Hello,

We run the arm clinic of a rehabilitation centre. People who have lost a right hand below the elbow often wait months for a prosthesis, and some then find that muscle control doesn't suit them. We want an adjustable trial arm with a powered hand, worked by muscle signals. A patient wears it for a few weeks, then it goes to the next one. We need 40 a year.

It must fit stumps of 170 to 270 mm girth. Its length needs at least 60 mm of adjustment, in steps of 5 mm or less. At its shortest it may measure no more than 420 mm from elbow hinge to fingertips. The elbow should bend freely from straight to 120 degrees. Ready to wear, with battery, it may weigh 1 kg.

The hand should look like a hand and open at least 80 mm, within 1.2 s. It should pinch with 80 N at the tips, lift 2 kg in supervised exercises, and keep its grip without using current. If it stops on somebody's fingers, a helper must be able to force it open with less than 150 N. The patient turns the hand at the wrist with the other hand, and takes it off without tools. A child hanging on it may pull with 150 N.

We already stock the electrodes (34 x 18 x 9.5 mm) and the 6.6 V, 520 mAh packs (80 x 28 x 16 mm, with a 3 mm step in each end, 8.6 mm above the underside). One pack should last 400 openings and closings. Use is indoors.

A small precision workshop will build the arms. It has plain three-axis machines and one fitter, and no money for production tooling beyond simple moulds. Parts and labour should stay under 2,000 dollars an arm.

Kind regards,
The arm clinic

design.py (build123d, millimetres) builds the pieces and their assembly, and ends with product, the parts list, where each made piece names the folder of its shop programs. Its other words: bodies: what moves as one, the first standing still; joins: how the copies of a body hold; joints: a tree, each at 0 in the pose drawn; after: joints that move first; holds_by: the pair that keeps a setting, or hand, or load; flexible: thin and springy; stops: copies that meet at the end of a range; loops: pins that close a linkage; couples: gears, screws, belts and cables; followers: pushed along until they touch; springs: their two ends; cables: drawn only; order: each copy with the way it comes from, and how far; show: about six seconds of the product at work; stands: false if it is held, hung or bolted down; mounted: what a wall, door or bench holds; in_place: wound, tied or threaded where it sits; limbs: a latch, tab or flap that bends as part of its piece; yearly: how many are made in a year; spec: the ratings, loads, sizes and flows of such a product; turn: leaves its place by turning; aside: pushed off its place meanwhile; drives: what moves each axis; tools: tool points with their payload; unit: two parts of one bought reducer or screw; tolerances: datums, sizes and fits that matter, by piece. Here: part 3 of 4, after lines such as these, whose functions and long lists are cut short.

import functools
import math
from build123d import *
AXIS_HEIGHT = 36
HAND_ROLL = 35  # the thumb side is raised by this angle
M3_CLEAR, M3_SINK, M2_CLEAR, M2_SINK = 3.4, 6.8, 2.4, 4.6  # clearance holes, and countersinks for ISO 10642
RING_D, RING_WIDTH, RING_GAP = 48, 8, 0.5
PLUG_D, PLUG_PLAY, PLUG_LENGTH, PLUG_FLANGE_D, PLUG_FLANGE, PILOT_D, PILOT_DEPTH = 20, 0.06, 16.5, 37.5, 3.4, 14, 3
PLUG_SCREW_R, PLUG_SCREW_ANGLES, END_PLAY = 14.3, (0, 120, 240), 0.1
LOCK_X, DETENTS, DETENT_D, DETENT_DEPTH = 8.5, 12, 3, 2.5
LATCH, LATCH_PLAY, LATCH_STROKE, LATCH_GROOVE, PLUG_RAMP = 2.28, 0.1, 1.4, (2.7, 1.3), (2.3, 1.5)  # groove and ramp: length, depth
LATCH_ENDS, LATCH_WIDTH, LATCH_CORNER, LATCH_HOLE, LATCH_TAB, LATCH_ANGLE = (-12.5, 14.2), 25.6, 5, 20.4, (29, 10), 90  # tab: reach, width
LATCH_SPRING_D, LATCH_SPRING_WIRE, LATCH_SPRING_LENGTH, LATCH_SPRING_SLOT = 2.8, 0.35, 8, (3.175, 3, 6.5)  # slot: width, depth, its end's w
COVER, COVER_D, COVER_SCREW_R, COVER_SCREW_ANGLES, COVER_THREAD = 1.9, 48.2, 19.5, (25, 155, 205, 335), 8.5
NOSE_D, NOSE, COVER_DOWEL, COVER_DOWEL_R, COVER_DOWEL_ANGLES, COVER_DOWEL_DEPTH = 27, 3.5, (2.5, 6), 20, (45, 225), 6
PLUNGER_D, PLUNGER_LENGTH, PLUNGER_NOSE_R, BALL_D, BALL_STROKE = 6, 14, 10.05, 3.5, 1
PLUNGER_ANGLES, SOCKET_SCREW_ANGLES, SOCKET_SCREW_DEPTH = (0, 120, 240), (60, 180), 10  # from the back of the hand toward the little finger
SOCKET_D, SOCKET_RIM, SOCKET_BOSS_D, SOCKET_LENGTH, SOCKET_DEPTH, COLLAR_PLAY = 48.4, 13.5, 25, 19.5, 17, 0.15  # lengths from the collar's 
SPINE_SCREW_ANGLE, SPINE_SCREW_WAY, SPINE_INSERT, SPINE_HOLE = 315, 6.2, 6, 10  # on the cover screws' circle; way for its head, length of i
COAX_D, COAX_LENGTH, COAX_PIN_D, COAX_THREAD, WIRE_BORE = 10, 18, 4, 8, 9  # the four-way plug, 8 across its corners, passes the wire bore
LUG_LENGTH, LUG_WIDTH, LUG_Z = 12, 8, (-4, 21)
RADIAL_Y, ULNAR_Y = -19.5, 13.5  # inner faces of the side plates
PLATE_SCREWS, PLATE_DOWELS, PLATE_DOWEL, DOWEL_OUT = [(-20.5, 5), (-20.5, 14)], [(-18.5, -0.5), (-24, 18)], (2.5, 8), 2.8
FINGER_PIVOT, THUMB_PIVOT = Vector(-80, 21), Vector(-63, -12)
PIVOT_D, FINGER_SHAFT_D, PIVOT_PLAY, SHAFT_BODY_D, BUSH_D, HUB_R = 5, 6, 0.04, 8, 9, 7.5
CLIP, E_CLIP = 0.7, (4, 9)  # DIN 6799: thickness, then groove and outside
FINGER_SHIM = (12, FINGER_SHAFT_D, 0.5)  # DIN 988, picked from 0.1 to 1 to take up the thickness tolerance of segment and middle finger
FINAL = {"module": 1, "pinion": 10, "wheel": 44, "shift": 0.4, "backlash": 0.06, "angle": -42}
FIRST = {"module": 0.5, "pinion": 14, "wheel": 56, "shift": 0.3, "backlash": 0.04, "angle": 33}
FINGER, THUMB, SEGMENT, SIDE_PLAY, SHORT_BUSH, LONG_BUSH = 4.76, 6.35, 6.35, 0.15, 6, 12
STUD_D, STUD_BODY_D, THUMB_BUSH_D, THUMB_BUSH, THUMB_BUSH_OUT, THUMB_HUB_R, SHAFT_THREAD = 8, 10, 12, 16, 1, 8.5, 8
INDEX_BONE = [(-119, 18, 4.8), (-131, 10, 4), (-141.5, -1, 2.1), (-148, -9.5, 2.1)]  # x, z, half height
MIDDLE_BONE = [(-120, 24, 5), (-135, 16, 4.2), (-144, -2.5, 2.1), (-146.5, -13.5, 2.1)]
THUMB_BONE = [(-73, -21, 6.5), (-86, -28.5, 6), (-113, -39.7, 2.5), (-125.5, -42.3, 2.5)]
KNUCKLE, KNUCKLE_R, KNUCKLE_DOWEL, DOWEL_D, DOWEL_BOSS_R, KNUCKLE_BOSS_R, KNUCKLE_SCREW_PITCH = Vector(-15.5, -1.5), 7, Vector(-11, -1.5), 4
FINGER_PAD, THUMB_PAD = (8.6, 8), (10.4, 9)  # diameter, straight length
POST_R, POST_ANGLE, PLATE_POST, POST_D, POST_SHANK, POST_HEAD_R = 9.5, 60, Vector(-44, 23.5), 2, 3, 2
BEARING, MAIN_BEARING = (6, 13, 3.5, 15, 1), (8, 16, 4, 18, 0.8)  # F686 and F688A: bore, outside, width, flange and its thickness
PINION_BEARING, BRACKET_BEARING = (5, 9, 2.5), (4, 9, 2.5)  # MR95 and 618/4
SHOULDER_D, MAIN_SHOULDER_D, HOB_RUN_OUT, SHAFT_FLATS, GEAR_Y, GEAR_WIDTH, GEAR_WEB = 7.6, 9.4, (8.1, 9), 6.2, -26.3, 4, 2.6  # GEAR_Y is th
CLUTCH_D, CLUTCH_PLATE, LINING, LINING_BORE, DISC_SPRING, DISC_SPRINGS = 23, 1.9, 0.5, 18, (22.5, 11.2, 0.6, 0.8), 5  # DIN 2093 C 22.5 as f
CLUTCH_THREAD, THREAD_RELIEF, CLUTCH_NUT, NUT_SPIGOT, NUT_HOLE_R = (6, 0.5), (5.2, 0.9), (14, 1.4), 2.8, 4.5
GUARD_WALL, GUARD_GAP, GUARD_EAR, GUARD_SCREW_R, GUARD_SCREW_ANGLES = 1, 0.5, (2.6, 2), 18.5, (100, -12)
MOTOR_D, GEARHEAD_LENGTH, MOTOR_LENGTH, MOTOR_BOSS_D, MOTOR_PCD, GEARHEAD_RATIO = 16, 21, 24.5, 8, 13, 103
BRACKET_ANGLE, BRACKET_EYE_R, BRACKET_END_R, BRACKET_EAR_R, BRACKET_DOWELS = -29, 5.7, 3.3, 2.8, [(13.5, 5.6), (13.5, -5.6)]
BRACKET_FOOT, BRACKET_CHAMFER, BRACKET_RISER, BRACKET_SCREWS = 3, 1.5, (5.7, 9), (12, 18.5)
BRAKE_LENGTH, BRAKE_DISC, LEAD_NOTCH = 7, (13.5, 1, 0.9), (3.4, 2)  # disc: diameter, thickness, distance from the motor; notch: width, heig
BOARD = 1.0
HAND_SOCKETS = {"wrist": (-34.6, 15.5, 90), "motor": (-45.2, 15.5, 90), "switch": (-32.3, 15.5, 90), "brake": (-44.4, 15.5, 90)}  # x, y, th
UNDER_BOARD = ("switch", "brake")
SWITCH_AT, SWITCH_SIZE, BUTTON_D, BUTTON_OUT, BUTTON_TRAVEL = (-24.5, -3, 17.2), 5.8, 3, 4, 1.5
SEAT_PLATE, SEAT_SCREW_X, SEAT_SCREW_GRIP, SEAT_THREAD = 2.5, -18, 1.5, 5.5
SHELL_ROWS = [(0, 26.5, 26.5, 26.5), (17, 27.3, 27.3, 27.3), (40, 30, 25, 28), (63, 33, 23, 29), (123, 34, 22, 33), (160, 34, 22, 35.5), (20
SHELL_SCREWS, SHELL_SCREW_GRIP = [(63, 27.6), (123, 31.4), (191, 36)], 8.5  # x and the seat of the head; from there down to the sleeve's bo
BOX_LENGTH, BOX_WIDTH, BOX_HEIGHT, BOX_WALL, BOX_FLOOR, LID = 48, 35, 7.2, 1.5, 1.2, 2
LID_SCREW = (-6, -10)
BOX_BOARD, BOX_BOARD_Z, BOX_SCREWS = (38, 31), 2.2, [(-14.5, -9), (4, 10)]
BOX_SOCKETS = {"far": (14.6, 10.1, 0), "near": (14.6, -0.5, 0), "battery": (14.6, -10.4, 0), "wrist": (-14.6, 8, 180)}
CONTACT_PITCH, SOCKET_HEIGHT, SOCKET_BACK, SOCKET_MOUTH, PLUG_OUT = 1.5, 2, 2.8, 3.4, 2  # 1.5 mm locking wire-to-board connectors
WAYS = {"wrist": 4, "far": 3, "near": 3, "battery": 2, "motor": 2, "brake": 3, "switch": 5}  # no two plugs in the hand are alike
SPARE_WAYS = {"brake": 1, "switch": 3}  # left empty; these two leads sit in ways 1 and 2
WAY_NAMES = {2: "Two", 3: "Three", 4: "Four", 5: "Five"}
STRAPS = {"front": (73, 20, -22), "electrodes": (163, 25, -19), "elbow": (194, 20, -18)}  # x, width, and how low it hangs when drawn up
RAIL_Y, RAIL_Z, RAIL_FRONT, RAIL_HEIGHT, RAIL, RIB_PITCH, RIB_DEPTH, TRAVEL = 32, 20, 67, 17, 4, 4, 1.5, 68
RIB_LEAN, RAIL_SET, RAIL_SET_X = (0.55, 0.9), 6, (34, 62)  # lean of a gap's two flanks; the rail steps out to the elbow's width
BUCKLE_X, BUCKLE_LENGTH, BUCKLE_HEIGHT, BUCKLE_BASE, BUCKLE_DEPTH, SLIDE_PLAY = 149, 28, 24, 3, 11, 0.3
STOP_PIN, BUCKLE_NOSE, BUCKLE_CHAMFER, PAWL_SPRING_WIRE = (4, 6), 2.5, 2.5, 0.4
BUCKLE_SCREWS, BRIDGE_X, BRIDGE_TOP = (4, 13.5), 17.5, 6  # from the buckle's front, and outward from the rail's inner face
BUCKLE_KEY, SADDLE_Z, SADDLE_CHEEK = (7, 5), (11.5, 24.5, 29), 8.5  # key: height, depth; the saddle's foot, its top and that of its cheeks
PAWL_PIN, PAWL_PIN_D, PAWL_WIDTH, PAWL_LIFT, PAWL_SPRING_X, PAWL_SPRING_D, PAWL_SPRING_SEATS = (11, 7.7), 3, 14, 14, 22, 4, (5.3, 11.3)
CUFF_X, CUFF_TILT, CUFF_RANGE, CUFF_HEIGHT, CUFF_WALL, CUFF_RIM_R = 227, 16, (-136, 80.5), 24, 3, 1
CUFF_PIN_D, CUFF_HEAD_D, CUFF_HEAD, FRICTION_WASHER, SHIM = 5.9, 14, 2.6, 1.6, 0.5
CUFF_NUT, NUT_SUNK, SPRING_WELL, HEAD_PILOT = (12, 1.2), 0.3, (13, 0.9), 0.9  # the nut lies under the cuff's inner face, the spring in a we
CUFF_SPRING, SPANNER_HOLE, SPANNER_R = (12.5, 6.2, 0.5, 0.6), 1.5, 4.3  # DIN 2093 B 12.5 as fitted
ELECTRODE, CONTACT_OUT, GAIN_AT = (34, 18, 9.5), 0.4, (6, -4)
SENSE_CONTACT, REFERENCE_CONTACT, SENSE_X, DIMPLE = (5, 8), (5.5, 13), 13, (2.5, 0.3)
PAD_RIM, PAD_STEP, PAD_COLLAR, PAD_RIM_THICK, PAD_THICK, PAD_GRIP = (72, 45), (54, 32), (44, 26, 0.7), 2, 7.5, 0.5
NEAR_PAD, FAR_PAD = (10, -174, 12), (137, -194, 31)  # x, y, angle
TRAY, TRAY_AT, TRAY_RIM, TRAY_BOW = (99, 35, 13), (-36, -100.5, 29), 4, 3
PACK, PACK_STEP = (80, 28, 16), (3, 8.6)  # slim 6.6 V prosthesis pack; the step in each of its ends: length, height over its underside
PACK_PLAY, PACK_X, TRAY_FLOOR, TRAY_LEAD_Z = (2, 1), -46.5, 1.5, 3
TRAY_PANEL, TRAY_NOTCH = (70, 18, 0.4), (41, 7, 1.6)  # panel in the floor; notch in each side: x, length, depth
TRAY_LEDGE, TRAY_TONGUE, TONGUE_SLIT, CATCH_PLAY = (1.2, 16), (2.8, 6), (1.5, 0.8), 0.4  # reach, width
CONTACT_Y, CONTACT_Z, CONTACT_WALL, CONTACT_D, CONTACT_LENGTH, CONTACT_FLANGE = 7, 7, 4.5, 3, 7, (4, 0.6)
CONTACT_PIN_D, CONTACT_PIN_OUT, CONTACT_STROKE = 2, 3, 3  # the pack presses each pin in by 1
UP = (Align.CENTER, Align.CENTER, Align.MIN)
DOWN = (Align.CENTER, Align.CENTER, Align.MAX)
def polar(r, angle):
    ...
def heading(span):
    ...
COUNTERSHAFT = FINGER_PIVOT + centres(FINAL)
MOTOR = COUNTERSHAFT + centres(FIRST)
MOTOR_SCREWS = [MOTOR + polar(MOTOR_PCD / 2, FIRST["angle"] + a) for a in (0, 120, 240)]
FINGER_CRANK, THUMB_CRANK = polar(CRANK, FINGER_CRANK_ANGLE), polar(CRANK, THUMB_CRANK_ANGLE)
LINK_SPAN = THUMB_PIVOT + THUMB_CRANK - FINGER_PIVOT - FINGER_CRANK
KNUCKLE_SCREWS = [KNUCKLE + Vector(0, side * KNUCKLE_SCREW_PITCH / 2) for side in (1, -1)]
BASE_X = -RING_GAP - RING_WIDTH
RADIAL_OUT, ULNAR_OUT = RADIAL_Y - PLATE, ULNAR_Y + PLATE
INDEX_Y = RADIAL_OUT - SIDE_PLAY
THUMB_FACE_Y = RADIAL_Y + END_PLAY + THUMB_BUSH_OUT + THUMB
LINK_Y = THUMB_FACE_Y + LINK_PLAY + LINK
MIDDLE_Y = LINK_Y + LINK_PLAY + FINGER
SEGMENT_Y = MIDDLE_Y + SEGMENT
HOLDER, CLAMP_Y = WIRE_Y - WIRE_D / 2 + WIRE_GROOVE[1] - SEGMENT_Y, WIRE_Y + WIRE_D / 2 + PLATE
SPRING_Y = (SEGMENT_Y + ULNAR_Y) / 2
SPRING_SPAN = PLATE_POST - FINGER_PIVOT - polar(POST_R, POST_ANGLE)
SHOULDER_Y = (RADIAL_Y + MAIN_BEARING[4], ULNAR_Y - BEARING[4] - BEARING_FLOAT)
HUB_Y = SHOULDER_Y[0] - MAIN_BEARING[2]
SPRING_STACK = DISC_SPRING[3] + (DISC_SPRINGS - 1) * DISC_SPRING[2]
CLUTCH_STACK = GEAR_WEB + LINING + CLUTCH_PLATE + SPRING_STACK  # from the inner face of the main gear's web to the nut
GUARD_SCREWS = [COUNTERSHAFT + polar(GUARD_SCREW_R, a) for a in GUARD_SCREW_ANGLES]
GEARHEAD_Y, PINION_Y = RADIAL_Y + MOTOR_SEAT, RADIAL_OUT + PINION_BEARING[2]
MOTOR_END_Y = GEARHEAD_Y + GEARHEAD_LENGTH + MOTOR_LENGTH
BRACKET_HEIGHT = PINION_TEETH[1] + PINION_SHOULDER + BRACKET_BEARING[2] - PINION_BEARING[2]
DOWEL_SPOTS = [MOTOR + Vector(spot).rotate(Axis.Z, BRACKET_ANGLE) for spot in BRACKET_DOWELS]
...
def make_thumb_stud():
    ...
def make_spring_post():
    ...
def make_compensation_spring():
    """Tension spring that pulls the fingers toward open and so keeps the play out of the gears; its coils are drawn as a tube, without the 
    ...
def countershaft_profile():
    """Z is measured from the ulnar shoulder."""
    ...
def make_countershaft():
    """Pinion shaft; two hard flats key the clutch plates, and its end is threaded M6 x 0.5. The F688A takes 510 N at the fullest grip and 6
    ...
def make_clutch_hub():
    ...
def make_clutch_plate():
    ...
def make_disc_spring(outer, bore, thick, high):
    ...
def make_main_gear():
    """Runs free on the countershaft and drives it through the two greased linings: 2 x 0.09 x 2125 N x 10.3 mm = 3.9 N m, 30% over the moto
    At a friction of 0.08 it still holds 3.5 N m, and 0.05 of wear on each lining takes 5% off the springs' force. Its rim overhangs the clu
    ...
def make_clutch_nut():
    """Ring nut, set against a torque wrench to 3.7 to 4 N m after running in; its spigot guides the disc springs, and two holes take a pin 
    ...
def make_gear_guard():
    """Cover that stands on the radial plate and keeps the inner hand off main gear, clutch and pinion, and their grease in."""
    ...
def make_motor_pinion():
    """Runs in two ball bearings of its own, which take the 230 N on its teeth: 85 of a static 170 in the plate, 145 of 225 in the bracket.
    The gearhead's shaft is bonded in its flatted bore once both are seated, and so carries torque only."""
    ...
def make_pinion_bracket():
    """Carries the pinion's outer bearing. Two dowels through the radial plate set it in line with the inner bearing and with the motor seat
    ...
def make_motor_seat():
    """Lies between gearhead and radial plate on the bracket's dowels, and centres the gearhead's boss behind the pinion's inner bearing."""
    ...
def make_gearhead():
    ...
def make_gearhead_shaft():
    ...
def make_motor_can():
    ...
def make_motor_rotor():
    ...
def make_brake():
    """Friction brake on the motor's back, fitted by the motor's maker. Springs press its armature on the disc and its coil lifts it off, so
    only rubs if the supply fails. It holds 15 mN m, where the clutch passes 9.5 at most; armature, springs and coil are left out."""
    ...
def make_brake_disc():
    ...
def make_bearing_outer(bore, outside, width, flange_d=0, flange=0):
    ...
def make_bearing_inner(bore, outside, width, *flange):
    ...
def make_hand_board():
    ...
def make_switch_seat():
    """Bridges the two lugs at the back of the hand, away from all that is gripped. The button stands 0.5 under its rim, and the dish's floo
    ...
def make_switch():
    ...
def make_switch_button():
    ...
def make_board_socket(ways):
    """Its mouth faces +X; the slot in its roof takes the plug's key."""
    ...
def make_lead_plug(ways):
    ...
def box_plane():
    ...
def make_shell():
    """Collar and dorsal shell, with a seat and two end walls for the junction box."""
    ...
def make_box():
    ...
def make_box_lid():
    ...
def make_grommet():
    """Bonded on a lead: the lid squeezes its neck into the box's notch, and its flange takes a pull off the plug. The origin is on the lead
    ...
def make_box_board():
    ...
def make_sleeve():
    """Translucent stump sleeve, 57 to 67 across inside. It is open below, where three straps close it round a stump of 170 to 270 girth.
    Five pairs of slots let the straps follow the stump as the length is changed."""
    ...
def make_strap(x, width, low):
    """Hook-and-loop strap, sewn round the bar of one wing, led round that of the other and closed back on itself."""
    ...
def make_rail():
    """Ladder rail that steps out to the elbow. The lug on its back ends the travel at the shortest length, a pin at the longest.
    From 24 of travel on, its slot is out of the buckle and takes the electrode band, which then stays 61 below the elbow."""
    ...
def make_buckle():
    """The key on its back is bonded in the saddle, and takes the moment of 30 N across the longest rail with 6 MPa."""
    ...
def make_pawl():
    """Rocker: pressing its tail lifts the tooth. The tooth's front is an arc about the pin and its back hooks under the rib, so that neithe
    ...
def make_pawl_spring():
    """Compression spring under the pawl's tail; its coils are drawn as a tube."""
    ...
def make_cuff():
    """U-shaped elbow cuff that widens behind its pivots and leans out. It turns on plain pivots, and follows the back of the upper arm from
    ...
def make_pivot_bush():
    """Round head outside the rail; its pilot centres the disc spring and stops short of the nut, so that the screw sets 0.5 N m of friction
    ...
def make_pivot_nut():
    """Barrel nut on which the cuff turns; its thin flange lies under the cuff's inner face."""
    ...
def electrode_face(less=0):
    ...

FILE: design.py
def make_electrode():
    """Potted preamplifier: contacts on its face (+Z), gain adjuster on its back, ribbon at its +X end."""
    high = ELECTRODE[2] / 2
    with BuildPart() as part:
        extrude(electrode_face(), high, both=True)
        fillet(part.edges().filter_by(Plane.XY), 0.8)
        with Locations((*GAIN_AT, -high)):
            Cylinder(2.5, 0.5, align=UP, mode=Mode.SUBTRACT)
            Box(3.5, 0.7, 1.2, align=UP, mode=Mode.SUBTRACT)
        with Locations((SENSE_X / 2, 0, high), (-SENSE_X / 2, 0, high), (-SENSE_X, 0, -high)):
            Cylinder(DIMPLE[0] / 2, 2 * DIMPLE[1], mode=Mode.SUBTRACT)
    return part.part


def make_skin_contact(size):
    with BuildPart() as part:
        with BuildSketch():
            RectangleRounded(*size, 1.2)
        extrude(amount=CONTACT_OUT)
    return part.part


def make_electrode_pad():
    """Stepped silicone pad, stretched round the electrode; the groove in its back lets the ribbon out."""
    with BuildPart() as part:
        with BuildSketch():
            Ellipse(PAD_RIM[0] / 2, PAD_RIM[1] / 2)
        extrude(amount=PAD_RIM_THICK / 2, both=True)
        for side in (1, -1):
            for z, grow in ((0, 1.5), (PAD_THICK / 2, -0.5)):
                with BuildSketch(Plane.XY.offset(side * z)):
                    Ellipse(PAD_STEP[0] / 2 + grow, PAD_STEP[1] / 2 + grow)
            loft()
        with BuildSketch():
            Ellipse(PAD_COLLAR[0] / 2, PAD_COLLAR[1] / 2)
        extrude(amount=PAD_THICK / 2 + PAD_COLLAR[2], both=True)
        extrude(electrode_face(PAD_GRIP), PAD_THICK, both=True, mode=Mode.SUBTRACT)
        with Locations((PAD_STEP[0] / 2, 0, -PAD_RIM_THICK / 2 - 0.6)):
            Box(PAD_STEP[0] - ELECTRODE[0] + 2, 6, PAD_THICK, align=DOWN, mode=Mode.SUBTRACT)
    return part.part


def make_battery_tray():
    """The pack's nose goes under the tongue and presses the contacts home; its heel then drops past the ledge, through an opening of 80.8.
    The contacts push it back, so that tongue and ledge lie 0.8 and 1.2 over the steps in its ends. It stands 4.5 proud, and is pushed forward and lifted to take it out."""
    (length, width, height), catch = TRAY, TRAY_FLOOR + PACK_STEP[1] + CATCH_PLAY
    with BuildPart() as part:
        for z, high, inset in ((0, height - TRAY_RIM, 1), (height - TRAY_RIM, TRAY_RIM, 0)):
            with BuildSketch(Plane.XY.offset(z)) as plan:
                x, y = length / 2 - inset, width / 2 - inset
                with BuildLine():
                    Polyline((x - 1, y), (-x, y), (-x, -y), (x - 1, -y))
                    ThreePointArc((x - 1, -y), (x - 1 + TRAY_BOW, 0), (x - 1, y))
                make_face()
                fillet(plan.vertices(), 3 - inset)
            extrude(amount=high)
        fillet(part.edges().group_by(Axis.Z)[-1], 1)
        with BuildSketch(Plane.XY.offset(TRAY_FLOOR)):
            with Locations(((PACK_X + CONTACT_X) / 2, 0)):
                RectangleRounded(PACK[0] + PACK_PLAY[0], PACK[1] + PACK_PLAY[1], 0.5)
        extrude(amount=height, mode=Mode.SUBTRACT)
        with BuildSketch(Plane.XY.offset(TRAY_FLOOR)):
            with Locations(((PACK_X + CONTACT_X) / 2, 0)):
                RectangleRounded(*TRAY_PANEL[:2], 3)
        extrude(amount=-TRAY_PANEL[2], mode=Mode.SUBTRACT)
        with Locations(*((TRAY_NOTCH[0], side * (width / 2 - 1), 0) for side in (1, -1))):
            Box(TRAY_NOTCH[1], 2 * TRAY_NOTCH[2], height - TRAY_RIM, align=UP, mode=Mode.SUBTRACT)
        for x, (reach, wide) in ((PACK_X, TRAY_LEDGE), (CONTACT_X, TRAY_TONGUE)):  # their tops slope, and lead the pack in
            with BuildSketch(Plane.XZ):
                with Locations((x, catch)):
                    Polygon((-reach, 0), (reach, 0), (reach, 0.8), (0, height - catch - 0.3), (-reach, 0.8), align=None)
            extrude(amount=wide / 2, both=True)
        with Locations(*((CONTACT_X, side * (TRAY_TONGUE[1] + TONGUE_SLIT[1]) / 2, TRAY_FLOOR) for side in (1, -1))):
            Box(2 * TONGUE_SLIT[0], TONGUE_SLIT[1], height, align=UP, mode=Mode.SUBTRACT)
        with Locations((CONTACT_X + CONTACT_WALL, 0, 0)):  # wiring pocket; the potting that fills it and grips the lead is left out
            Box(6.5, 2 * CONTACT_Y + CONTACT_D + 2, CONTACT_Z + 3, align=(Align.MIN, Align.CENTER, Align.MIN), mode=Mode.SUBTRACT)
        with Locations(*(Plane((CONTACT_X, side * CONTACT_Y, CONTACT_Z), z_dir=(-1, 0, 0)) for side in (1, -1))):
            CounterBoreHole(CONTACT_D / 2 + 0.1, CONTACT_FLANGE[0] / 2 + 0.2, CONTACT_FLANGE[1], CONTACT_WALL + 1)
        with Locations(Plane((length / 2, 0, TRAY_LEAD_Z), z_dir=(1, 0, 0))):
            Cylinder(1.6, 8, mode=Mode.SUBTRACT)
    return part.part


def make_tray_contact():
    """Barrel of a sprung battery contact; the lead is soldered to its closed end."""
    with BuildPart() as part:
        Cylinder(CONTACT_D / 2, CONTACT_LENGTH, align=DOWN)
        Cylinder(CONTACT_FLANGE[0] / 2, CONTACT_FLANGE[1], align=DOWN)
        Hole(CONTACT_PIN_D / 2 + 0.03, CONTACT_STROKE + 2)
    return part.part


def make_contact_pin():
    with BuildPart() as part:
        with Locations((0, 0, -2)):
            Cylinder(CONTACT_PIN_D / 2, CONTACT_PIN_OUT + 2, align=UP)
        fillet(part.edges().sort_by(Axis.Z)[-1], 0.8)
    return part.part


# ---- Standard parts; threads, knurls and the insides of bought units are left out
def make_screw(kind, d, length):
    """The origin is the face that bears on the work, or the top of a countersunk head; the shank points to -Z."""
    head, high, key = {("cap", 2): (3.8, 2, 1.5), ("cap", 3): (5.5, 3, 2.5), ("button", 2.5): (4.7, 1.4, 1.5), ("button", 3): (5.7, 1.65, 2), ("sunk", 2): (4.48, 0, 1.3), ("sunk", 3): (6.72, 0, 2), ("tapping", 2.2): (4.2, 1.8, 1.2)}[kind, d]
    with BuildPart() as part:
        Cylinder(d / 2, length, align=DOWN)
        if kind == "sunk":
            Cone(d / 2, head / 2, (head - d) / 2, align=DOWN)
        else:
            Cylinder(head / 2, high, align=UP)
            fillet(part.edges().sort_by(Axis.Z)[-1], 0.2 if kind == "cap" else 0.75 * high)
        with BuildSketch(Plane.XY.offset(high)):
            RegularPolygon(key / 2, 6, major_radius=False)
        extrude(amount=-0.55 * key, mode=Mode.SUBTRACT)
    return part.part


def make_pin(d, length):
    with BuildPart() as part:
        Cylinder(d / 2, length, align=UP)
        chamfer(part.edges().filter_by(GeomType.CIRCLE), d / 10)
    return part.part


def make_insert(d, length):
    with BuildPart() as part:
        Cylinder(d / 2 + 0.5, length, align=DOWN)
        Hole(d / 2)
    return part.part


def make_e_clip(groove, outside):
    with BuildPart() as part:
        add(ring(outside, groove, CLIP))
        with Locations((groove, 0)):
            Box(2 * groove, 0.85 * groove, 2, mode=Mode.SUBTRACT)
    return part.part


# ---- Frames
ARM = Pos(0, 0, AXIS_HEIGHT)
HAND = ARM * Rot(-HAND_ROLL, 0, 0)
FLIP, SUNK, SUNK_M2 = Rot(180, 0, 0), (M3_SINK - 6.72) / 2, (M2_SINK - 4.48) / 2
BOX = ARM * box_plane().location
CUFF = ARM * Pos(CUFF_X, 0, RAIL_Z) * Rot(0, CUFF_TILT, 0)
SIDES = [ARM * Plane((BUCKLE_X, side * RAIL_Y, RAIL_Z), x_dir=(1, 0, 0), z_dir=(0, side, 0)).location for side in (-1, 1)]
PIVOTS = [side * Pos(CUFF_X - BUCKLE_X, 0, RAIL_SET) for side in SIDES]
PADS = [Pos(*NEAR_PAD[:2], ELECTRODE[2] / 2 + CONTACT_OUT) * Rot(0, 0, NEAR_PAD[2]) * FLIP, Pos(*FAR_PAD[:2], ELECTRODE[2] / 2) * Rot(0, 0, FAR_PAD[2])]
TRAY_PLACE = Pos(*TRAY_AT[:2]) * Rot(0, 0, TRAY_AT[2])
CONTACTS = [TRAY_PLACE * Pos(CONTACT_X, side * CONTACT_Y, CONTACT_Z) * Rot(0, -90, 0) for side in (-1, 1)]
SOCKETS = {**{"hand " + name: HAND * Pos(x, y, LUG_Z[0] - BOARD * under) * Rot(0, 0, a) * Rot(180 * under, 0, 0) for name, (x, y, a) in HAND_SOCKETS.items() for under in [name in UNDER_BOARD]},
           **{"box " + name: BOX * Pos(x, y, BOX_BOARD_Z + BOARD) * Rot(0, 0, a) for name, (x, y, a) in BOX_SOCKETS.items()}}
SWITCH = HAND * Pos(*SWITCH_AT)
SEGMENT_POST = FINGER_PIVOT + polar(POST_R, POST_ANGLE)


def flat(spot, y, angle=0):
    """A place in the hand whose Z points to the thumb side."""
    return HAND * Pos(spot.X, y, spot.Y) * Rot(90, 0, 0) * Rot(0, 0, angle)


def axial(x, angle=0):
    """A place on the wrist axis whose Z points to the fingers."""
    return HAND * Pos(x, 0, 0) * Rot(0, -90, 0) * Rot(0, 0, angle)


def radial(r, angle):
    """A place in the plane of the wrist's lock whose Z points outward."""
    return axial(LOCK_X, angle) * Pos(r, 0, 0) * Rot(0, 90, 0)


def on_latch(x, reach=0):
    """A place across the wrist whose Z points to the latch's tab."""
    return axial(x, LATCH_ANGLE) * Pos(reach, 0, 0) * Rot(0, 90, 0)


def tip(rows, y, back=0):
    """A place on a digit's last bone, back from the middle of its round end, whose Z points out of the digit."""
    before, end = (Vector(row[:2]) for row in rows[-2:])
    return flat(end, y, heading(end - before)) * Rot(0, 90, 90) * Pos(0, 0, -back)


def sockets(ways):
    return [place for name, place in SOCKETS.items() if WAYS[name.split()[1]] == ways]


def at(place, *offset):
    return [round(v, 3) for v in (place * Pos(*offset or (0, 0, 0))).position]


def way(place, *direction):
    return [round(v, 4) for v in (place * Pos(*direction or (0, 0, 1))).position - place.position]


if __name__ == "__main__":
    sunk_10, cap_6 = make_screw("sunk", 3, 10), make_screw("cap", 2, 6)
    main_bearing, bearing = flat(COUNTERSHAFT, SHOULDER_Y[0]), flat(COUNTERSHAFT, SHOULDER_Y[1]) * FLIP
    shaft_ends = [flat(FINGER_PIVOT, ULNAR_OUT) * FLIP, flat(THUMB_PIVOT, RADIAL_OUT)]
    clutch = flat(COUNTERSHAFT, GEAR_Y, FINAL["angle"])
    pinion_bearing, bracket_bearing = flat(MOTOR, PINION_Y), flat(MOTOR, RADIAL_OUT - BRACKET_HEIGHT + BRACKET_BEARING[2])

    crank_pin, link_pin = flat(FINGER_PIVOT + FINGER_CRANK, SEGMENT_Y), flat(THUMB_PIVOT + THUMB_CRANK, THUMB_FACE_Y - THUMB) * FLIP
    assembly = Compound(children=[
        ARM * make_shell(),  # Shell-1
        axial(0) * make_wrist_socket(),  # Wrist socket-1
        *[radial(SHELL_ROWS[0][1] + 0.2 - SUNK, a) * sunk_10 for a in SOCKET_SCREW_ANGLES],  # Collar screw
        axial(SOCKET_RIM) * Pos(SPINE_SCREW) * make_insert(3, SPINE_INSERT),  # Spine insert-1
        axial(COVER) * Pos(SPINE_SCREW) * make_screw("button", 3, 20),  # Spine screw-1
        axial(COVER + LATCH_PLAY + LATCH, LATCH_ANGLE) * make_wrist_latch(),  # Wrist latch-1
        on_latch(LATCH_SPRING_X, LATCH_ENDS[0] - LATCH_SPRING_LENGTH) * make_latch_spring(),  # Latch spring-1
        axial(COVER) * make_wrist_cover(),  # Wrist cover-1
        *[axial(COVER_DOWEL[1] + 0.1, a) * Pos(COVER_DOWEL_R, 0) * make_pin(*COVER_DOWEL) for a in COVER_DOWEL_ANGLES],  # Cover dowel
        *[axial(SUNK_M2, a) * Pos(COVER_SCREW_R, 0) * make_screw("sunk", 2, 8) for a in COVER_SCREW_ANGLES],  # Cover screw
        *[radial(PLUNGER_NOSE_R, a) * make_plunger_body() for a in PLUNGER_ANGLES],  # Ball plunger
        *[radial(BALL_R, a) * make_plunger_ball() for a in PLUNGER_ANGLES],  # Plunger ball
        axial(SOCKET_LENGTH) * make_coaxial_plug(),  # Coaxial plug-1
        ARM * make_sleeve(),  # Sleeve-1
        *[ARM * Pos(x, 0, head - SHELL_SCREW_GRIP) * make_insert(2.5, 4) for x, head in SHELL_SCREWS],  # Shell insert
        *[ARM * Pos(x, 0, head) * make_screw("button", 2.5, 12) for x, head in SHELL_SCREWS],  # Shell screw
        ARM * Pos(STRAPS["front"][0], 0) * make_strap(*STRAPS["front"]),  # Strap-1
        ARM * Pos(STRAPS["elbow"][0], 0) * make_strap(*STRAPS["elbow"]),  # Elbow strap-1
        ARM * Pos(STRAPS["electrodes"][0], 0) * make_strap(*STRAPS["electrodes"]),  # Electrode band-1
        *[side * make_buckle() for side in SIDES],  # Buckle
        *[side * Pos(x, 0, -BUCKLE_BASE - BUCKLE_KEY[1]) * make_insert(3, 4) for side in SIDES for x in BUCKLE_SCREWS],  # Buckle insert
        *[side * Pos(x, 0, -SLIDE_PLAY - SUNK) * make_screw("sunk", 3, 12) for side in SIDES for x in BUCKLE_SCREWS],  # Buckle screw
        *[side * make_pawl() for side in SIDES],  # Pawl
        *[side * Pos(PAWL_PIN[0], BUCKLE_HEIGHT / 2, PAWL_PIN[1]) * Rot(90, 0, 0) * make_pin(PAWL_PIN_D, BUCKLE_HEIGHT) for side in SIDES],  # Pawl pin
        *[side * Pos(PAWL_SPRING_X, 0, PAWL_SPRING_SEATS[0]) * make_pawl_spring() for side in SIDES],  # Pawl spring
        *[side * make_rail() for side in SIDES],  # Rail
        *[side * Pos(STOP_PIN_X, 0, RAIL - STOP_PIN[1]) * make_pin(*STOP_PIN) for side in SIDES],  # Stop pin
        CUFF * make_cuff(),  # Cuff-1
        *[pivot * Pos(0, 0, HEAD_SEAT) * make_pivot_bush() for pivot in PIVOTS],  # Pivot bush
        *[pivot * FLIP * ring(12, 6.4, FRICTION_WASHER) for pivot in PIVOTS],  # Friction washer
        *[pivot * Pos(0, 0, RAIL - SPRING_WELL[1]) * ring(12, 6, SHIM) for pivot in PIVOTS],  # Pivot shim
        *[pivot * Pos(0, 0, HEAD_SEAT - CUFF_SPRING[3]) * make_disc_spring(*CUFF_SPRING) for pivot in PIVOTS],  # Pivot spring
        *[pivot * Pos(0, 0, NUT_SEAT) * make_pivot_nut() for pivot in PIVOTS],  # Pivot nut
        *[pivot * Pos(0, 0, HEAD_SEAT + CUFF_HEAD - SUNK) * sunk_10 for pivot in PIVOTS],  # Pivot screw
        BOX * make_box(),  # Box-1
        BOX * Pos(0, 0, BOX_BOARD_Z) * make_box_board(),  # Box board-1
        BOX * Pos(0, 0, BOX_HEIGHT) * make_box_lid(),  # Box lid-1
        *[BOX * Pos(x, y) * make_insert(2, 3) for x, y in BOX_SCREWS],  # Box insert
        *[BOX * Pos(x, y, BOX_BOARD_Z + BOARD) * cap_6 for x, y in BOX_SCREWS],  # Box screw
        BOX * Pos(*LID_SCREW, BOX_HEIGHT + LID - 1.7) * make_screw("tapping", 2.2, 6.5),  # Lid screw-1
        *[BOX * Pos(math.copysign(BOX_LENGTH / 2 - BOX_WALL, x), y, BOX_BOARD_Z + BOARD + SOCKET_HEIGHT / 2) * Rot(0, 0, a + 90) * Rot(90, 0, 0) * make_grommet() for x, y, a in BOX_SOCKETS.values()],  # Grommet
        *[place * make_board_socket(2) for place in sockets(2)],  # Two-way socket
        *[place * make_board_socket(3) for place in sockets(3)],  # Three-way socket
        *[place * make_board_socket(4) for place in sockets(4)],  # Four-way socket
        *[place * make_board_socket(5) for place in sockets(5)],  # Five-way socket
        *[place * make_lead_plug(2) for place in sockets(2)],  # Two-way plug
        *[place * make_lead_plug(3) for place in sockets(3)],  # Three-way plug
        *[place * make_lead_plug(4) for place in sockets(4)],  # Four-way plug
        *[place * make_lead_plug(5) for place in sockets(5)],  # Five-way plug
        *[pad * make_electrode_pad() for pad in PADS],  # Electrode pad
        *[pad * make_electrode() for pad in PADS],  # Electrode
        *[pad * Pos(side * SENSE_X, 0, ELECTRODE[2] / 2) * make_skin_contact(SENSE_CONTACT) for pad in PADS for side in (-1, 1)],  # Sensing contact
        *[pad * Pos(0, 0, ELECTRODE[2] / 2) * make_skin_contact(REFERENCE_CONTACT) for pad in PADS],  # Reference contact
        TRAY_PLACE * make_battery_tray(),  # Battery tray-1
        *[place * make_tray_contact() for place in CONTACTS],  # Tray contact
        *[place * make_contact_pin() for place in CONTACTS],  # Contact pin
        axial(-END_PLAY) * make_wrist_plug(),  # Wrist plug-1
        axial(PLUG_LENGTH) * make_coaxial_socket(),  # Coaxial socket-1
        axial(-RING_GAP) * make_wrist_ring(),  # Wrist ring-1
        axial(BASE_X) * make_hand_base(),  # Hand base-1
        *[axial(-END_PLAY - NOSE - SUNK, a) * Pos(PLUG_SCREW_R, 0) * FLIP * sunk_10 for a in PLUG_SCREW_ANGLES],  # Plug screw
        flat(Vector(), RADIAL_Y) * make_radial_plate(),  # Radial plate-1
        flat(Vector(), ULNAR_OUT) * make_ulnar_plate(),  # Ulnar plate-1
        *[flat(Vector(s), y) * turn * sunk_10 for y, turn in ((RADIAL_OUT + SUNK, Rot()), (ULNAR_OUT - SUNK, FLIP)) for s in PLATE_SCREWS],  # Plate screw
        *[flat(Vector(s), y) * turn * make_pin(*PLATE_DOWEL) for y, turn in ((RADIAL_Y - DOWEL_OUT, FLIP), (ULNAR_Y + DOWEL_OUT, Rot())) for s in PLATE_DOWELS],  # Plate dowel
        flat(Vector(), GEARHEAD_Y) * make_motor_seat(),  # Motor seat-1
        *[flat(s, GEARHEAD_Y) * make_pin(*PLATE_DOWEL) for s in DOWEL_SPOTS],  # Bracket dowel
        flat(MOTOR, GEARHEAD_Y) * make_gearhead(),  # Gearhead-1
        flat(MOTOR, GEARHEAD_Y, FIRST["angle"]) * make_gearhead_shaft(),  # Gearhead shaft-1
        flat(MOTOR, GEARHEAD_Y + GEARHEAD_LENGTH) * make_motor_can(),  # Motor-1
        flat(MOTOR, GEARHEAD_Y + GEARHEAD_LENGTH) * make_motor_rotor(),  # Motor rotor-1
        flat(MOTOR, MOTOR_END_Y) * make_brake(),  # Brake-1
        flat(MOTOR, MOTOR_END_Y + BRAKE_DISC[2] + BRAKE_DISC[1]) * make_brake_disc(),  # Brake disc-1
        *[flat(s, RADIAL_OUT) * make_screw("cap", 2, 8) for s in MOTOR_SCREWS],  # Motor screw
        flat(MOTOR, PINION_Y, FIRST["angle"]) * make_motor_pinion(),  # Motor pinion-1
        pinion_bearing * make_bearing_outer(*PINION_BEARING),  # Pinion bearing outer ring-1
        pinion_bearing * make_bearing_inner(*PINION_BEARING),  # Pinion bearing inner ring-1
        bracket_bearing * make_bearing_outer(*BRACKET_BEARING),  # Bracket bearing outer ring-1
        bracket_bearing * make_bearing_inner(*BRACKET_BEARING),  # Bracket bearing inner ring-1
        flat(MOTOR, RADIAL_OUT, BRACKET_ANGLE) * make_pinion_bracket(),  # Pinion bracket-1
        *[flat(s, RADIAL_OUT - BRACKET_FOOT) * make_screw("button", 3, 6) for s, _ in BRACKET_THREADS],  # Bracket screw
        flat(Vector(), RADIAL_OUT) * make_gear_guard(),  # Gear guard-1
        *[flat(s, RADIAL_OUT - GUARD_EAR[1]) * make_screw("cap", 2, 5) for s in GUARD_SCREWS],  # Guard screw
        main_bearing * make_bearing_outer(*MAIN_BEARING),  # Main bearing outer ring-1
        main_bearing * make_bearing_inner(*MAIN_BEARING),  # Main bearing inner ring-1
        bearing * make_bearing_outer(*BEARING),  # Bearing outer ring-1
        bearing * make_bearing_inner(*BEARING),  # Bearing inner ring-1
        flat(COUNTERSHAFT, SHOULDER_Y[1], FINAL["angle"]) * make_countershaft(),  # Countershaft-1
        flat(COUNTERSHAFT, HUB_Y, FINAL["angle"]) * make_clutch_hub(),  # Clutch hub-1
        *[clutch * Pos(0, 0, z) * ring(CLUTCH_D, LINING_BORE, LINING) for z in (-LINING, GEAR_WEB)],  # Clutch lining
        flat(COUNTERSHAFT, GEAR_Y - GEAR_WEB, FIRST["angle"] + 180 / FIRST["wheel"]) * FLIP * make_main_gear(),  # Main gear-1
        clutch * Pos(0, 0, GEAR_WEB + LINING) * make_clutch_plate(),  # Clutch plate-1
        *[clutch * Pos(0, 0, CLUTCH_STACK - SPRING_STACK + k * DISC_SPRING[2]) * make_disc_spring(*DISC_SPRING) for k in range(DISC_SPRINGS)],  # Disc spring
        clutch * Pos(0, 0, CLUTCH_STACK) * make_clutch_nut(),  # Clutch nut-1
        flat(FINGER_PIVOT, ULNAR_Y) * make_finger_shaft(),  # Finger shaft-1
        flat(THUMB_PIVOT, RADIAL_Y) * FLIP * make_thumb_stud(),  # Thumb stud-1
        *[place * ring(7, 3.2, 0.5) for place in shaft_ends],  # Shaft washer
        *[place * Pos(0, 0, 0.5) * make_screw("button", 3, 6) for place in shaft_ends],  # Shaft screw
        flat(FINGER_PIVOT, INDEX_Y - SHORT_BUSH - 0.12) * make_e_clip(*E_CLIP),  # Finger clip-1
        flat(FINGER_PIVOT, SEGMENT_Y + END_PLAY + FINGER_SHIM[2]) * ring(*FINGER_SHIM),  # Finger shim-1
        flat(FINGER_PIVOT, INDEX_Y) * make_index_finger(),  # Index finger-1
        flat(FINGER_PIVOT, MIDDLE_Y - FINGER) * make_knuckle_block(),  # Knuckle block-1
        flat(FINGER_PIVOT, MIDDLE_Y) * make_middle_finger(),  # Middle finger-1
        flat(FINGER_PIVOT, SEGMENT_Y) * make_finger_segment(),  # Finger segment-1
        flat(FINGER_PIVOT, SEGMENT_Y) * Pos(0, 2 * KNUCKLE.Y) * FLIP * make_wire_holder(),  # Wire holder-1
        HAND * make_finger_wire(),  # Finger wire-1
        flat(FINGER_PIVOT, CLAMP_Y) * make_wire_clamp(),  # Wire clamp-1
        *[flat(FINGER_PIVOT + s, CLAMP_Y) * FLIP * make_screw("cap", 3, 45) for s in KNUCKLE_SCREWS],  # Knuckle screw
        flat(FINGER_PIVOT + KNUCKLE_DOWEL, SEGMENT_Y - 0.6) * make_pin(DOWEL_D, 30),  # Knuckle dowel-1
        flat(FINGER_PIVOT, INDEX_Y) * ring(BUSH_D, FINGER_SHAFT_D, SHORT_BUSH, 0.3),  # Short bush-1
        flat(FINGER_PIVOT, SEGMENT_Y) * ring(BUSH_D, FINGER_SHAFT_D, LONG_BUSH, 0.3),  # Long bush-1
        flat(THUMB_PIVOT, RADIAL_Y + END_PLAY + THUMB_BUSH) * ring(THUMB_BUSH_D, STUD_D, THUMB_BUSH, 0.3),  # Thumb bush-1
        *[tip(rows, y - FINGER / 2, FINGER_PAD[1]) * make_finger_pad() for rows, y in ((INDEX_BONE, INDEX_Y), (MIDDLE_BONE, MIDDLE_Y))],  # Finger pad
        flat(THUMB_PIVOT, THUMB_FACE_Y) * make_thumb(),  # Thumb-1
        tip(THUMB_BONE, THUMB_FACE_Y - THUMB / 2, THUMB_PAD[1]) * make_thumb_pad(),  # Thumb pad-1
        flat(FINGER_PIVOT + FINGER_CRANK, LINK_Y, heading(LINK_SPAN)) * make_link(),  # Link-1
        crank_pin * make_crank_pin(),  # Crank pin-1
        link_pin * make_link_pin(),  # Link pin-1
        *[place * Pos(0, 0, grip + LINK_ROOM + 0.02) * Rot(0, 0, a) * make_e_clip(*E_CLIP) for place, grip, a in ((crank_pin, CRANK_GRIP, 0), (link_pin, THUMB, -45))],  # Link clip
        *[place * make_spring_post() for place in (flat(SEGMENT_POST, SEGMENT_Y) * FLIP, flat(PLATE_POST, ULNAR_Y))],  # Spring post
        flat(SEGMENT_POST, SPRING_Y, heading(SPRING_SPAN)) * Rot(0, 90, 0) * Pos(0, 0, POST_HEAD_R) * make_compensation_spring(),  # Compensation spring-1
        HAND * Pos(0, 0, LUG_Z[0] - BOARD) * make_hand_board(),  # Hand board-1
        *[HAND * Pos(x, y, LUG_Z[0] - BOARD) * FLIP * make_screw("cap", 2, 5) for x, y in BOARD_SCREWS],  # Board screw
        HAND * make_switch_seat(),  # Switch seat-1
        *[HAND * Pos(x, y, LUG_Z[1] + SEAT_SCREW_GRIP) * make_screw("cap", 2, 5) for x, y in SEAT_SCREWS],  # Seat screw
        SWITCH * make_switch(),  # Switch-1
        SWITCH * Pos(0, 0, SWITCH_SIZE - 2.5) * make_switch_button(),  # Switch button-1
        HAND * make_inner_hand(),  # Inner hand-1
        HAND * make_glove(),  # Glove-1
    ])


def made(name, material, finish, **more):
    return {name: {"folder": name.lower().replace(" ", "_"), "material": material, "finish": finish, **more}}


def bought(name, what, finish="steel", **more):
    return {name: {"bought": what, "finish": finish, **more}}


def thread(d, pitch, start, end, male=False):
    return {"male": male, "d": d, "pitch": pitch, "from": list(start), "to": list(end)}


def copies(name, count):
    return [f"{name}-{k + 1}" for k in range(count)]


def put(names, direction=None, travel=40):
    return {"put": [names] if isinstance(names, str) else list(names), **({"from": list(direction), "travel": travel} if direction else {})}


def lead(body, points, d, finish, cores, across=(0, 1, 0), ends=()):
    """Cores that run side by side through the points, and lie flat where they are on the floor. A point may name the body that it lies on; at the ends the cores part."""
    spots, across, rows = [Vector(p[:3]) for p in points], Vector(across), []
    for k, spot in enumerate(spots):
        along = ((spot - spots[k - 1]).normalized() if k else Vector()) + ((spots[k + 1] - spot).normalized() if k + 1 < len(spots) else Vector())
        along = along.normalized()
        level = Vector(0, 0, 1).cross(along)
        across = (level * math.copysign(1, level.dot(across)) if spot.Z < 3 else across - along * across.dot(along)).normalized()
        rows.append((points[k][3] if len(points[k]) > 3 else body, spot, along, across))
    paths = [[(on, spot + across * (d * (k - (cores - 1) / 2)), along) for on, spot, along, across in rows] for k in range(cores)]
    for path, end in zip(paths, sorted((place.position for place in ends), key=across.dot)):
        path.append((body, end, (end - path[-1][1]).normalized()))
    return [{"d": d, "finish": finish, "through": [[on, [round(v, 2) for v in spot], [round(v, 3) for v in along]] for on, spot, along in path]} for path in paths]


def plug_end(name, *reaches):
    aside = -SPARE_WAYS.get(name.split()[1], 0) * CONTACT_PITCH / 2
    return [at(SOCKETS[name], SOCKET_MOUTH + PLUG_OUT + r, aside, SOCKET_HEIGHT / 2) for r in (0, *reaches)]


def pad_end(pad, *reaches):
    return [at(pad, ELECTRODE[0] / 2 + r, 0, -2.6) for r in (*reaches, 0)]


def in_hand(*points):
    return [at(HAND, *p) for p in points]


ALU, STAINLESS, GEAR_STEEL = "aluminium 7075-T6", "stainless steel 303", "case-hardening steel 16MnCr5"
TOUGH_STEEL = "alloy steel 42CrMo4"  # bought quenched and tempered
HARD_COAT = "#4a4a46 anodised aluminium"
SKIN, BLACK, MILKY, BLUE = "#e9bfa6 plastic", "#232327 plastic", "#b9c4c8 translucent plastic", "#2f7fd6 plastic"
GEARMOTOR = ("coreless DC motor 16 x 24.5, 6 V 5 W, 13200 rpm, 4.3 mN m/A, with reinforced planetary gearbox 16 mm 103:1, 1 N m peak, "
             "and spring-applied friction brake 16 x 7, 6 V 1.2 W, 15 mN m")
POWER_SWITCH = "latching push switch 5.8 x 5.8, DPDT, six pins, 30 V 0.1 A"
PLUNGER = "ball plunger M6 x 14 with locking patch, stainless, strong spring 19 to 28 N"
F686, F688 = "flanged ball bearing F686 C3 6 x 13 x 3.5", "flanged ball bearing F688A C3 8 x 16 x 4, static rating 710 N"
MR95, B618_4 = "miniature ball bearing MR95 5 x 9 x 2.5", "miniature ball bearing 618/4 4 x 9 x 2.5"
SPRUNG_CONTACT = "spring-loaded battery contact 3 x 7 with solder cup, stroke 3, 2 N, 3 A"
MYO = "myoelectrode 34 x 18 x 9.5 with preamplifier, 50 Hz filter and titanium contacts, 4.8 to 7.2 V"
X, NX, Y, NY, Z, NZ = (1, 0, 0), (-1, 0, 0), (0, 1, 0), (0, -1, 0), (0, 0, 1), (0, 0, -1)
RADIAL, ULNAR, DORSAL, PALMAR = (way(HAND, *v) for v in (NY, Y, Z, NZ))
OUT, IN, BOX_UP = (NY, Y), (Y, NY), way(BOX)
FINGER_AXIS, THUMB_AXIS = at(flat(FINGER_PIVOT, MIDDLE_Y)), at(flat(THUMB_PIVOT, THUMB_FACE_Y))
FINGER_TIP, THUMB_TIP = tip(MIDDLE_BONE, MIDDLE_Y - FINGER / 2), tip(THUMB_BONE, THUMB_FACE_Y - THUMB / 2)
THUMB_RANGE = (-40, 14)
SKINS = {"inner": "Inner hand-1", "glove": "Glove-1"}
LIMB_BOXES = {"thumb": [[-138, -40, -60], [-56, 4, -14]], "fingers": [[-165, -50, -24], [-86, 50, 50]]}
PLUGS = {name: f"{WAY_NAMES[ways]}-way %s-{sockets(ways).index(place) + 1}" for name, place in SOCKETS.items() for ways in [WAYS[name.split()[1]]]}
HAND_PLUGS, BOX_PLUGS = ([name for name in PLUGS if name.startswith(where)] for where in ("hand", "box"))
STRAP_COPIES = ["Strap-1", "Electrode band-1", "Elbow strap-1"]
FINGER_STACK = ["Finger segment-1", "Middle finger-1", "Knuckle block-1", "Index finger-1"]
LOCKED = {  # screws that the drive shakes or a pivot turns, by the piece that holds their thread
    "Hand base-1": [*copies("Plug screw", 3), *copies("Plate screw", 4), *copies("Board screw", 2), *copies("Seat screw", 2)], "Gearhead-1": copies("Motor screw", 3),
    "Radial plate-1": [*copies("Bracket screw", 2), *copies("Guard screw", 2)], "Index finger-1": copies("Knuckle screw", 2), "Finger shaft-1": ["Shaft screw-1"], "Thumb stud-1": ["Shaft screw-2"],
    "Pivot nut-1": ["Pivot screw-1"], "Pivot nut-2": ["Pivot screw-2"], "Countershaft-1": ["Clutch nut-1"], "Wrist socket-1": copies("Cover screw", 4)}

product = {
    "name": "Adjustable below-elbow myoelectric trial prosthesis",
    "yearly": 40,
    "pieces": {
        **made("Shell", "PA12", SKIN), **made("Sleeve", "PETG", MILKY), **made("Cuff", "PETG", MILKY),
        **made("Rail", "PA12", BLACK), **made("Buckle", "PA12", BLACK), **made("Pawl", "PA12", BLACK), **made("Pawl spring", "stainless steel 304", "stainless steel"),
        **made("Pivot bush", STAINLESS, "stainless steel"), **made("Pivot nut", STAINLESS, "stainless steel"),
        **made("Box", "PA12", BLACK), **made("Box lid", "PA12", BLACK), **made("Box board", "FR4", "green plastic"),
        **made("Battery tray", "PA12", "#ead6c4 plastic"), **bought("Tray contact", SPRUNG_CONTACT, "nickel", grams=0.3), **bought("Contact pin", SPRUNG_CONTACT, "nickel", grams=0.1),
        **made("Electrode pad", "silicone", MILKY), **made("Grommet", "silicone", "black rubber"),
        **made("Wrist socket", ALU, HARD_COAT), **made("Wrist plug", STAINLESS, "stainless steel"), **made("Wrist ring", "aluminium 6061-T6", "#d8861c anodised aluminium"),
        **made("Wrist latch", "stainless steel 304", "stainless steel"), **made("Latch spring", "stainless steel 304", "stainless steel"), **made("Wrist cover", ALU, HARD_COAT),
        **made("Hand base", ALU, "aluminium"), **made("Radial plate", ALU, "aluminium"), **made("Ulnar plate", ALU, "aluminium"),
        **made("Index finger", ALU, "aluminium"), **made("Middle finger", ALU, "aluminium"), **made("Thumb", ALU, "aluminium"),

        **made("Knuckle block", ALU, "aluminium"), **made("Wire holder", ALU, "aluminium"), **made("Wire clamp", "stainless steel 304", "stainless steel"),
        **made("Finger wire", "stainless spring steel 301", "stainless steel"), **made("Finger pad", "silicone", "grey rubber"), **made("Thumb pad", "silicone", "grey rubber"),
        **made("Finger segment", GEAR_STEEL, "steel"), **made("Main gear", GEAR_STEEL, "steel"), **made("Motor pinion", GEAR_STEEL, "steel"),
        **made("Countershaft", GEAR_STEEL, "steel", threads=[thread(*CLUTCH_THREAD, *((0, 0, countershaft_profile()[k][1]) for k in (-4, -1)), True)]),
        **made("Clutch nut", TOUGH_STEEL, "blackened steel", threads=[thread(*CLUTCH_THREAD, (0, 0, -NUT_SPIGOT), (0, 0, CLUTCH_NUT[1]))]), **made("Gear guard", "PA12", BLACK),
        **made("Clutch hub", TOUGH_STEEL, "steel"), **made("Clutch plate", TOUGH_STEEL, "steel"), **made("Motor seat", ALU, "aluminium"),
        **made("Finger shaft", TOUGH_STEEL, "blackened steel"), **made("Thumb stud", TOUGH_STEEL, "blackened steel"), **made("Pinion bracket", ALU, "aluminium"),
        **made("Link", "phosphor bronze", "bronze"), **made("Link pin", TOUGH_STEEL, "blackened steel"), **made("Crank pin", TOUGH_STEEL, "blackened steel"), **made("Spring post", STAINLESS, "stainless steel"),
        **made("Compensation spring", "stainless steel 304", "stainless steel"), **made("Switch seat", "PA12", BLACK), **made("Hand board", "FR4", "green plastic"),
        **made("Inner hand", "TPE", "#e6cdb4 rubber"), **made("Glove", "silicone", "#dcae98 rubber"),
        **bought("Motor", GEARMOTOR, grams=14), **bought("Motor rotor", GEARMOTOR, "copper", grams=8), **bought("Gearhead shaft", GEARMOTOR, grams=1.2),
        **bought("Gearhead", GEARMOTOR, grams=23, threads=[thread(2, 0.4, (*tuple(s - MOTOR)[:2], 0), (*tuple(s - MOTOR)[:2], -4)) for s in MOTOR_SCREWS]),
        **bought("Brake", GEARMOTOR, grams=8), **bought("Brake disc", GEARMOTOR, "black plastic", grams=0.4),
        **bought("Pinion bearing outer ring", MR95, grams=0.35), **bought("Pinion bearing inner ring", MR95, grams=0.2),
        **bought("Bracket bearing outer ring", B618_4, grams=0.45), **bought("Bracket bearing inner ring", B618_4, grams=0.2),
        **bought("Switch", POWER_SWITCH, "black plastic", grams=0.4), **bought("Switch button", POWER_SWITCH, "white plastic", grams=0.1),
        **bought("Bearing outer ring", F686, grams=1.6), **bought("Bearing inner ring", F686, grams=0.6), **bought("Main bearing outer ring", F688, grams=2.6), **bought("Main bearing inner ring", F688, grams=1),
        **bought("Ball plunger", PLUNGER, grams=1.6, threads=[thread(PLUNGER_D, 1, (0, 0, 0), (0, 0, PLUNGER_LENGTH), True)]), **bought("Plunger ball", PLUNGER, grams=0.2),
        **bought("Coaxial plug", "four-pole coaxial wrist plug, M8 x 0.75, 3 A", "gold", grams=4, threads=[thread(COAX_THREAD, 0.75, (0, 0, 0), (0, 0, SOCKET_LENGTH - SOCKET_DEPTH), True)]),
        **bought("Coaxial socket", "four-pole coaxial wrist socket 10 x 18 with lead sleeve, 3 A", "black plastic", grams=3),
        **bought("Electrode", MYO, "#e4e0d8 plastic", grams=5), **bought("Sensing contact", MYO, "#6a6462 metal", grams=0.1), **bought("Reference contact", MYO, "#6a6462 metal", grams=0.2),
        **{f"{count}-way {end}": {"bought": f"locking wire-to-board {end}, 1.5 mm pitch, {ways} ways, 3 A", "finish": finish, "grams": 0.2}
           for ways, count in WAY_NAMES.items() for end, finish in (("socket", "black plastic"), ("plug", "white plastic"))},
        **{name: {"bought": "hook-and-loop strap 20 x 250", "finish": "#9aa3a3 fabric", "material": "webbing", "flexible": True, "grams": 3.5} for name in ("Strap", "Elbow strap")},
        # When the arm is worn, the two pads lie on the flexor and extensor muscles below the sleeve's edges, and this band presses them on.
        **bought("Electrode band", "elastic hook-and-loop strap 25 x 250", "black fabric", material="webbing", flexible=True, grams=4.5),
        **bought("Short bush", "sintered bronze bush 6 x 9 x 6", "bronze", grams=1.4), **bought("Long bush", "sintered bronze bush 6 x 9 x 12", "bronze", grams=2.8),
        **bought("Thumb bush", "sintered bronze bush 8 x 12 x 16", "bronze", grams=6.64),
        **bought("Clutch lining", "sintered bronze friction lining 23 x 18 x 0.5, for running in grease", "bronze", grams=0.55),
        **bought("Disc spring", "disc spring DIN 2093 C 22.5 x 11.2 x 0.6, pressed from 1.4 to 0.8 high, 425 N", material="spring steel 51CrV4", grams=1.41), **bought("Pivot spring", "disc spring DIN 2093 B 12.5 x 6.2 x 0.5, pressed from 0.85 to 0.6 high, 280 N", material="spring steel 51CrV4", grams=0.36, flexible=True),
        **bought("Stop pin", "ISO2338 4x6", "blackened steel"), **bought("Pivot shim", "shim ring DIN 988, 6 x 12 x 0.5", grams=0.33), **bought("Finger shim", "shim ring DIN 988, 6 x 12 x 0.5", grams=0.33),
        **{name: {"bought": size} for name, size in {
            "Collar screw": "ISO10642 M3x10", "Plate screw": "ISO10642 M3x10", "Plug screw": "ISO10642 M3x10", "Pivot screw": "ISO10642 M3x10", "Cover screw": "ISO10642 M2x8", "Buckle screw": "ISO10642 M3x12",
            "Shell screw": "ISO7380 M2.5x12", "Shaft screw": "ISO7380 M3x6", "Bracket screw": "ISO7380 M3x6", "Motor screw": "ISO4762 M2x8", "Seat screw": "ISO4762 M2x5", "Board screw": "ISO4762 M2x5",
            "Knuckle screw": "ISO4762 M3x45", "Box screw": "ISO4762 M2x6", "Box insert": "INSERT M2x3", "Lid screw": "TAPPING 2.2x6.5", "Shell insert": "INSERT M2.5x4", "Buckle insert": "INSERT M3x4",
            "Pawl pin": "ISO2338 3x24", "Knuckle dowel": "ISO2338 4x30", "Plate dowel": "ISO2338 2.5x8", "Guard screw": "ISO4762 M2x5", "Friction washer": "NYLON M6",
            "Shaft washer": "ISO7089 M3", "Finger clip": "DIN6799 4", "Link clip": "DIN6799 4", "Bracket dowel": "ISO2338 2.5x8", "Cover dowel": "ISO2338 2.5x6",
            "Spine screw": "ISO7380 M3x20", "Spine insert": "INSERT M3x6"}.items()}},
    "bodies": {
        "forearm": ["Shell-1", "Sleeve-1"],
        "hand": ["Hand base-1", "Wrist plug-1", "Coaxial socket-1", "Wrist ring-1", *copies("Plug screw", 3), "Radial plate-1", "Ulnar plate-1", *copies("Plate screw", 4),
                 "Gearhead-1", "Motor-1", *copies("Motor screw", 3), "Brake-1", "Motor seat-1", *copies("Bracket dowel", 2), "Main bearing outer ring-1", "Bearing outer ring-1",
                 "Pinion bearing outer ring-1", "Bracket bearing outer ring-1", "Switch seat-1", *copies("Seat screw", 2),
                 *copies("Plate dowel", 4), "Gear guard-1", *copies("Guard screw", 2),
                 "Finger shaft-1", "Thumb stud-1", *copies("Shaft washer", 2), *copies("Shaft screw", 2), "Finger clip-1", "Finger shim-1", "Pinion bracket-1", *copies("Bracket screw", 2), "Spring post-2", "Compensation spring-1",
                 "Hand board-1", *copies("Board screw", 2), "Switch-1", *(PLUGS[name] % end for name in HAND_PLUGS for end in ("socket", "plug")), *SKINS.values()],
        "fingers": [*FINGER_STACK, "Wire holder-1", "Finger wire-1", "Wire clamp-1", *copies("Knuckle screw", 2), "Knuckle dowel-1", "Short bush-1", "Long bush-1",
                    *copies("Finger pad", 2), "Crank pin-1", "Link clip-1", "Spring post-1"],
        "thumb": ["Thumb-1", "Thumb bush-1", "Thumb pad-1", "Link pin-1", "Link clip-2"],
        "link": ["Link-1"],
        "countershaft": ["Countershaft-1", "Main bearing inner ring-1", "Bearing inner ring-1", "Clutch hub-1", *copies("Clutch lining", 2), "Main gear-1", "Clutch plate-1", *copies("Disc spring", DISC_SPRINGS), "Clutch nut-1"],
        "pinion": ["Gearhead shaft-1", "Motor pinion-1", "Pinion bearing inner ring-1", "Bracket bearing inner ring-1"],
        "rotor": ["Motor rotor-1", "Brake disc-1"],
        "button": ["Switch button-1"],
        "latch": ["Wrist latch-1"],
        "rails": [copy for name in ("Rail", "Stop pin", "Pivot bush", "Friction washer", "Pivot shim", "Pivot spring", "Pivot nut", "Pivot screw") for copy in copies(name, 2)],
        "cuff": ["Cuff-1"],
        **{f"pawl {k}": [f"Pawl-{k}"] for k in (1, 2)},
        **{f"pin {k}": [f"Contact pin-{k}"] for k in (1, 2)},
        **{f"ball {k}": [f"Plunger ball-{k}"] for k in (1, 2, 3)}},
    "joins": [
        *[[screw, holder, "glue"] for holder, screws in LOCKED.items() for screw in screws],  # threadlocker that a key undoes
        ["Coaxial socket-1", "Wrist plug-1", "glue"], ["Motor pinion-1", "Gearhead shaft-1", "glue"],
        ["Pinion bearing inner ring-1", "Motor pinion-1", "press"], ["Pinion bearing outer ring-1", "Radial plate-1", "glue"],
        ["Bracket bearing outer ring-1", "Pinion bracket-1", "press"], ["Bracket bearing inner ring-1", "Motor pinion-1", "glue"],
        *[[f"{a}-{k}", b, "press"] for k in (1, 2) for a, b in (("Bracket dowel", "Radial plate-1"), ("Cover dowel", "Wrist socket-1"))],
        *[[copy, "Sleeve-1", "glue"] for copy in copies("Buckle", 2)],
        # The knurled inserts are melted in with a hot tip
        *[[insert, "Sleeve-1", "press"] for insert in copies("Shell insert", 3) + copies("Buckle insert", 4)], *[[insert, "Shell-1", "press"] for insert in [*copies("Box insert", 2), "Spine insert-1"]],
        *[[f"{a}-{k}", f"{b}-{k}", how] for k in (1, 2) for a, b, how in (("Pawl pin", "Buckle", "glue"), ("Stop pin", "Rail", "glue"), ("Electrode", "Electrode pad", "press"))],
        *[[copy, "Battery tray-1", "glue"] for copy in copies("Tray contact", 2)],
        *[[copy, "Sleeve-1", "tie"] for copy in STRAP_COPIES],  # each strap closes on itself by hook and loop
        *[[PLUGS[name] % "socket", "Hand board-1" if name in HAND_PLUGS else "Box board-1", "solder"] for name in PLUGS],
        ["Switch-1", "Switch seat-1", "glue"], *[[plug % "plug", plug % "socket", "press"] for plug in PLUGS.values()],  # the plugs latch, and come out by hand
        # Bushes are sold 0.02 to 0.04 over their seats, and drawn as they are once pressed in
        ["Short bush-1", "Index finger-1", "press"], ["Long bush-1", "Finger segment-1", "press"], ["Long bush-1", "Middle finger-1", "press"], ["Thumb bush-1", "Thumb-1", "press"],
        ["Main bearing outer ring-1", "Radial plate-1", "glue"], *[[copy, "Countershaft-1", "press"] for copy in ("Main bearing inner ring-1", "Bearing inner ring-1")],
        *[[copy, "Hand base-1", "press"] for copy in copies("Plate dowel", 4)],
        *[[copy, "Main gear-1", "glue"] for copy in copies("Clutch lining", 2)], ["Knuckle dowel-1", "Finger segment-1", "press"],
        ["Crank pin-1", "Finger segment-1", "press"], ["Crank pin-1", "Middle finger-1", "press"], ["Link pin-1", "Thumb-1", "press"], ["Spring post-1", "Finger segment-1", "glue"], ["Spring post-2", "Ulnar plate-1", "glue"],
        ["Finger pad-1", "Index finger-1", "glue"], ["Finger pad-2", "Middle finger-1", "glue"], ["Thumb pad-1", "Thumb-1", "glue"]],
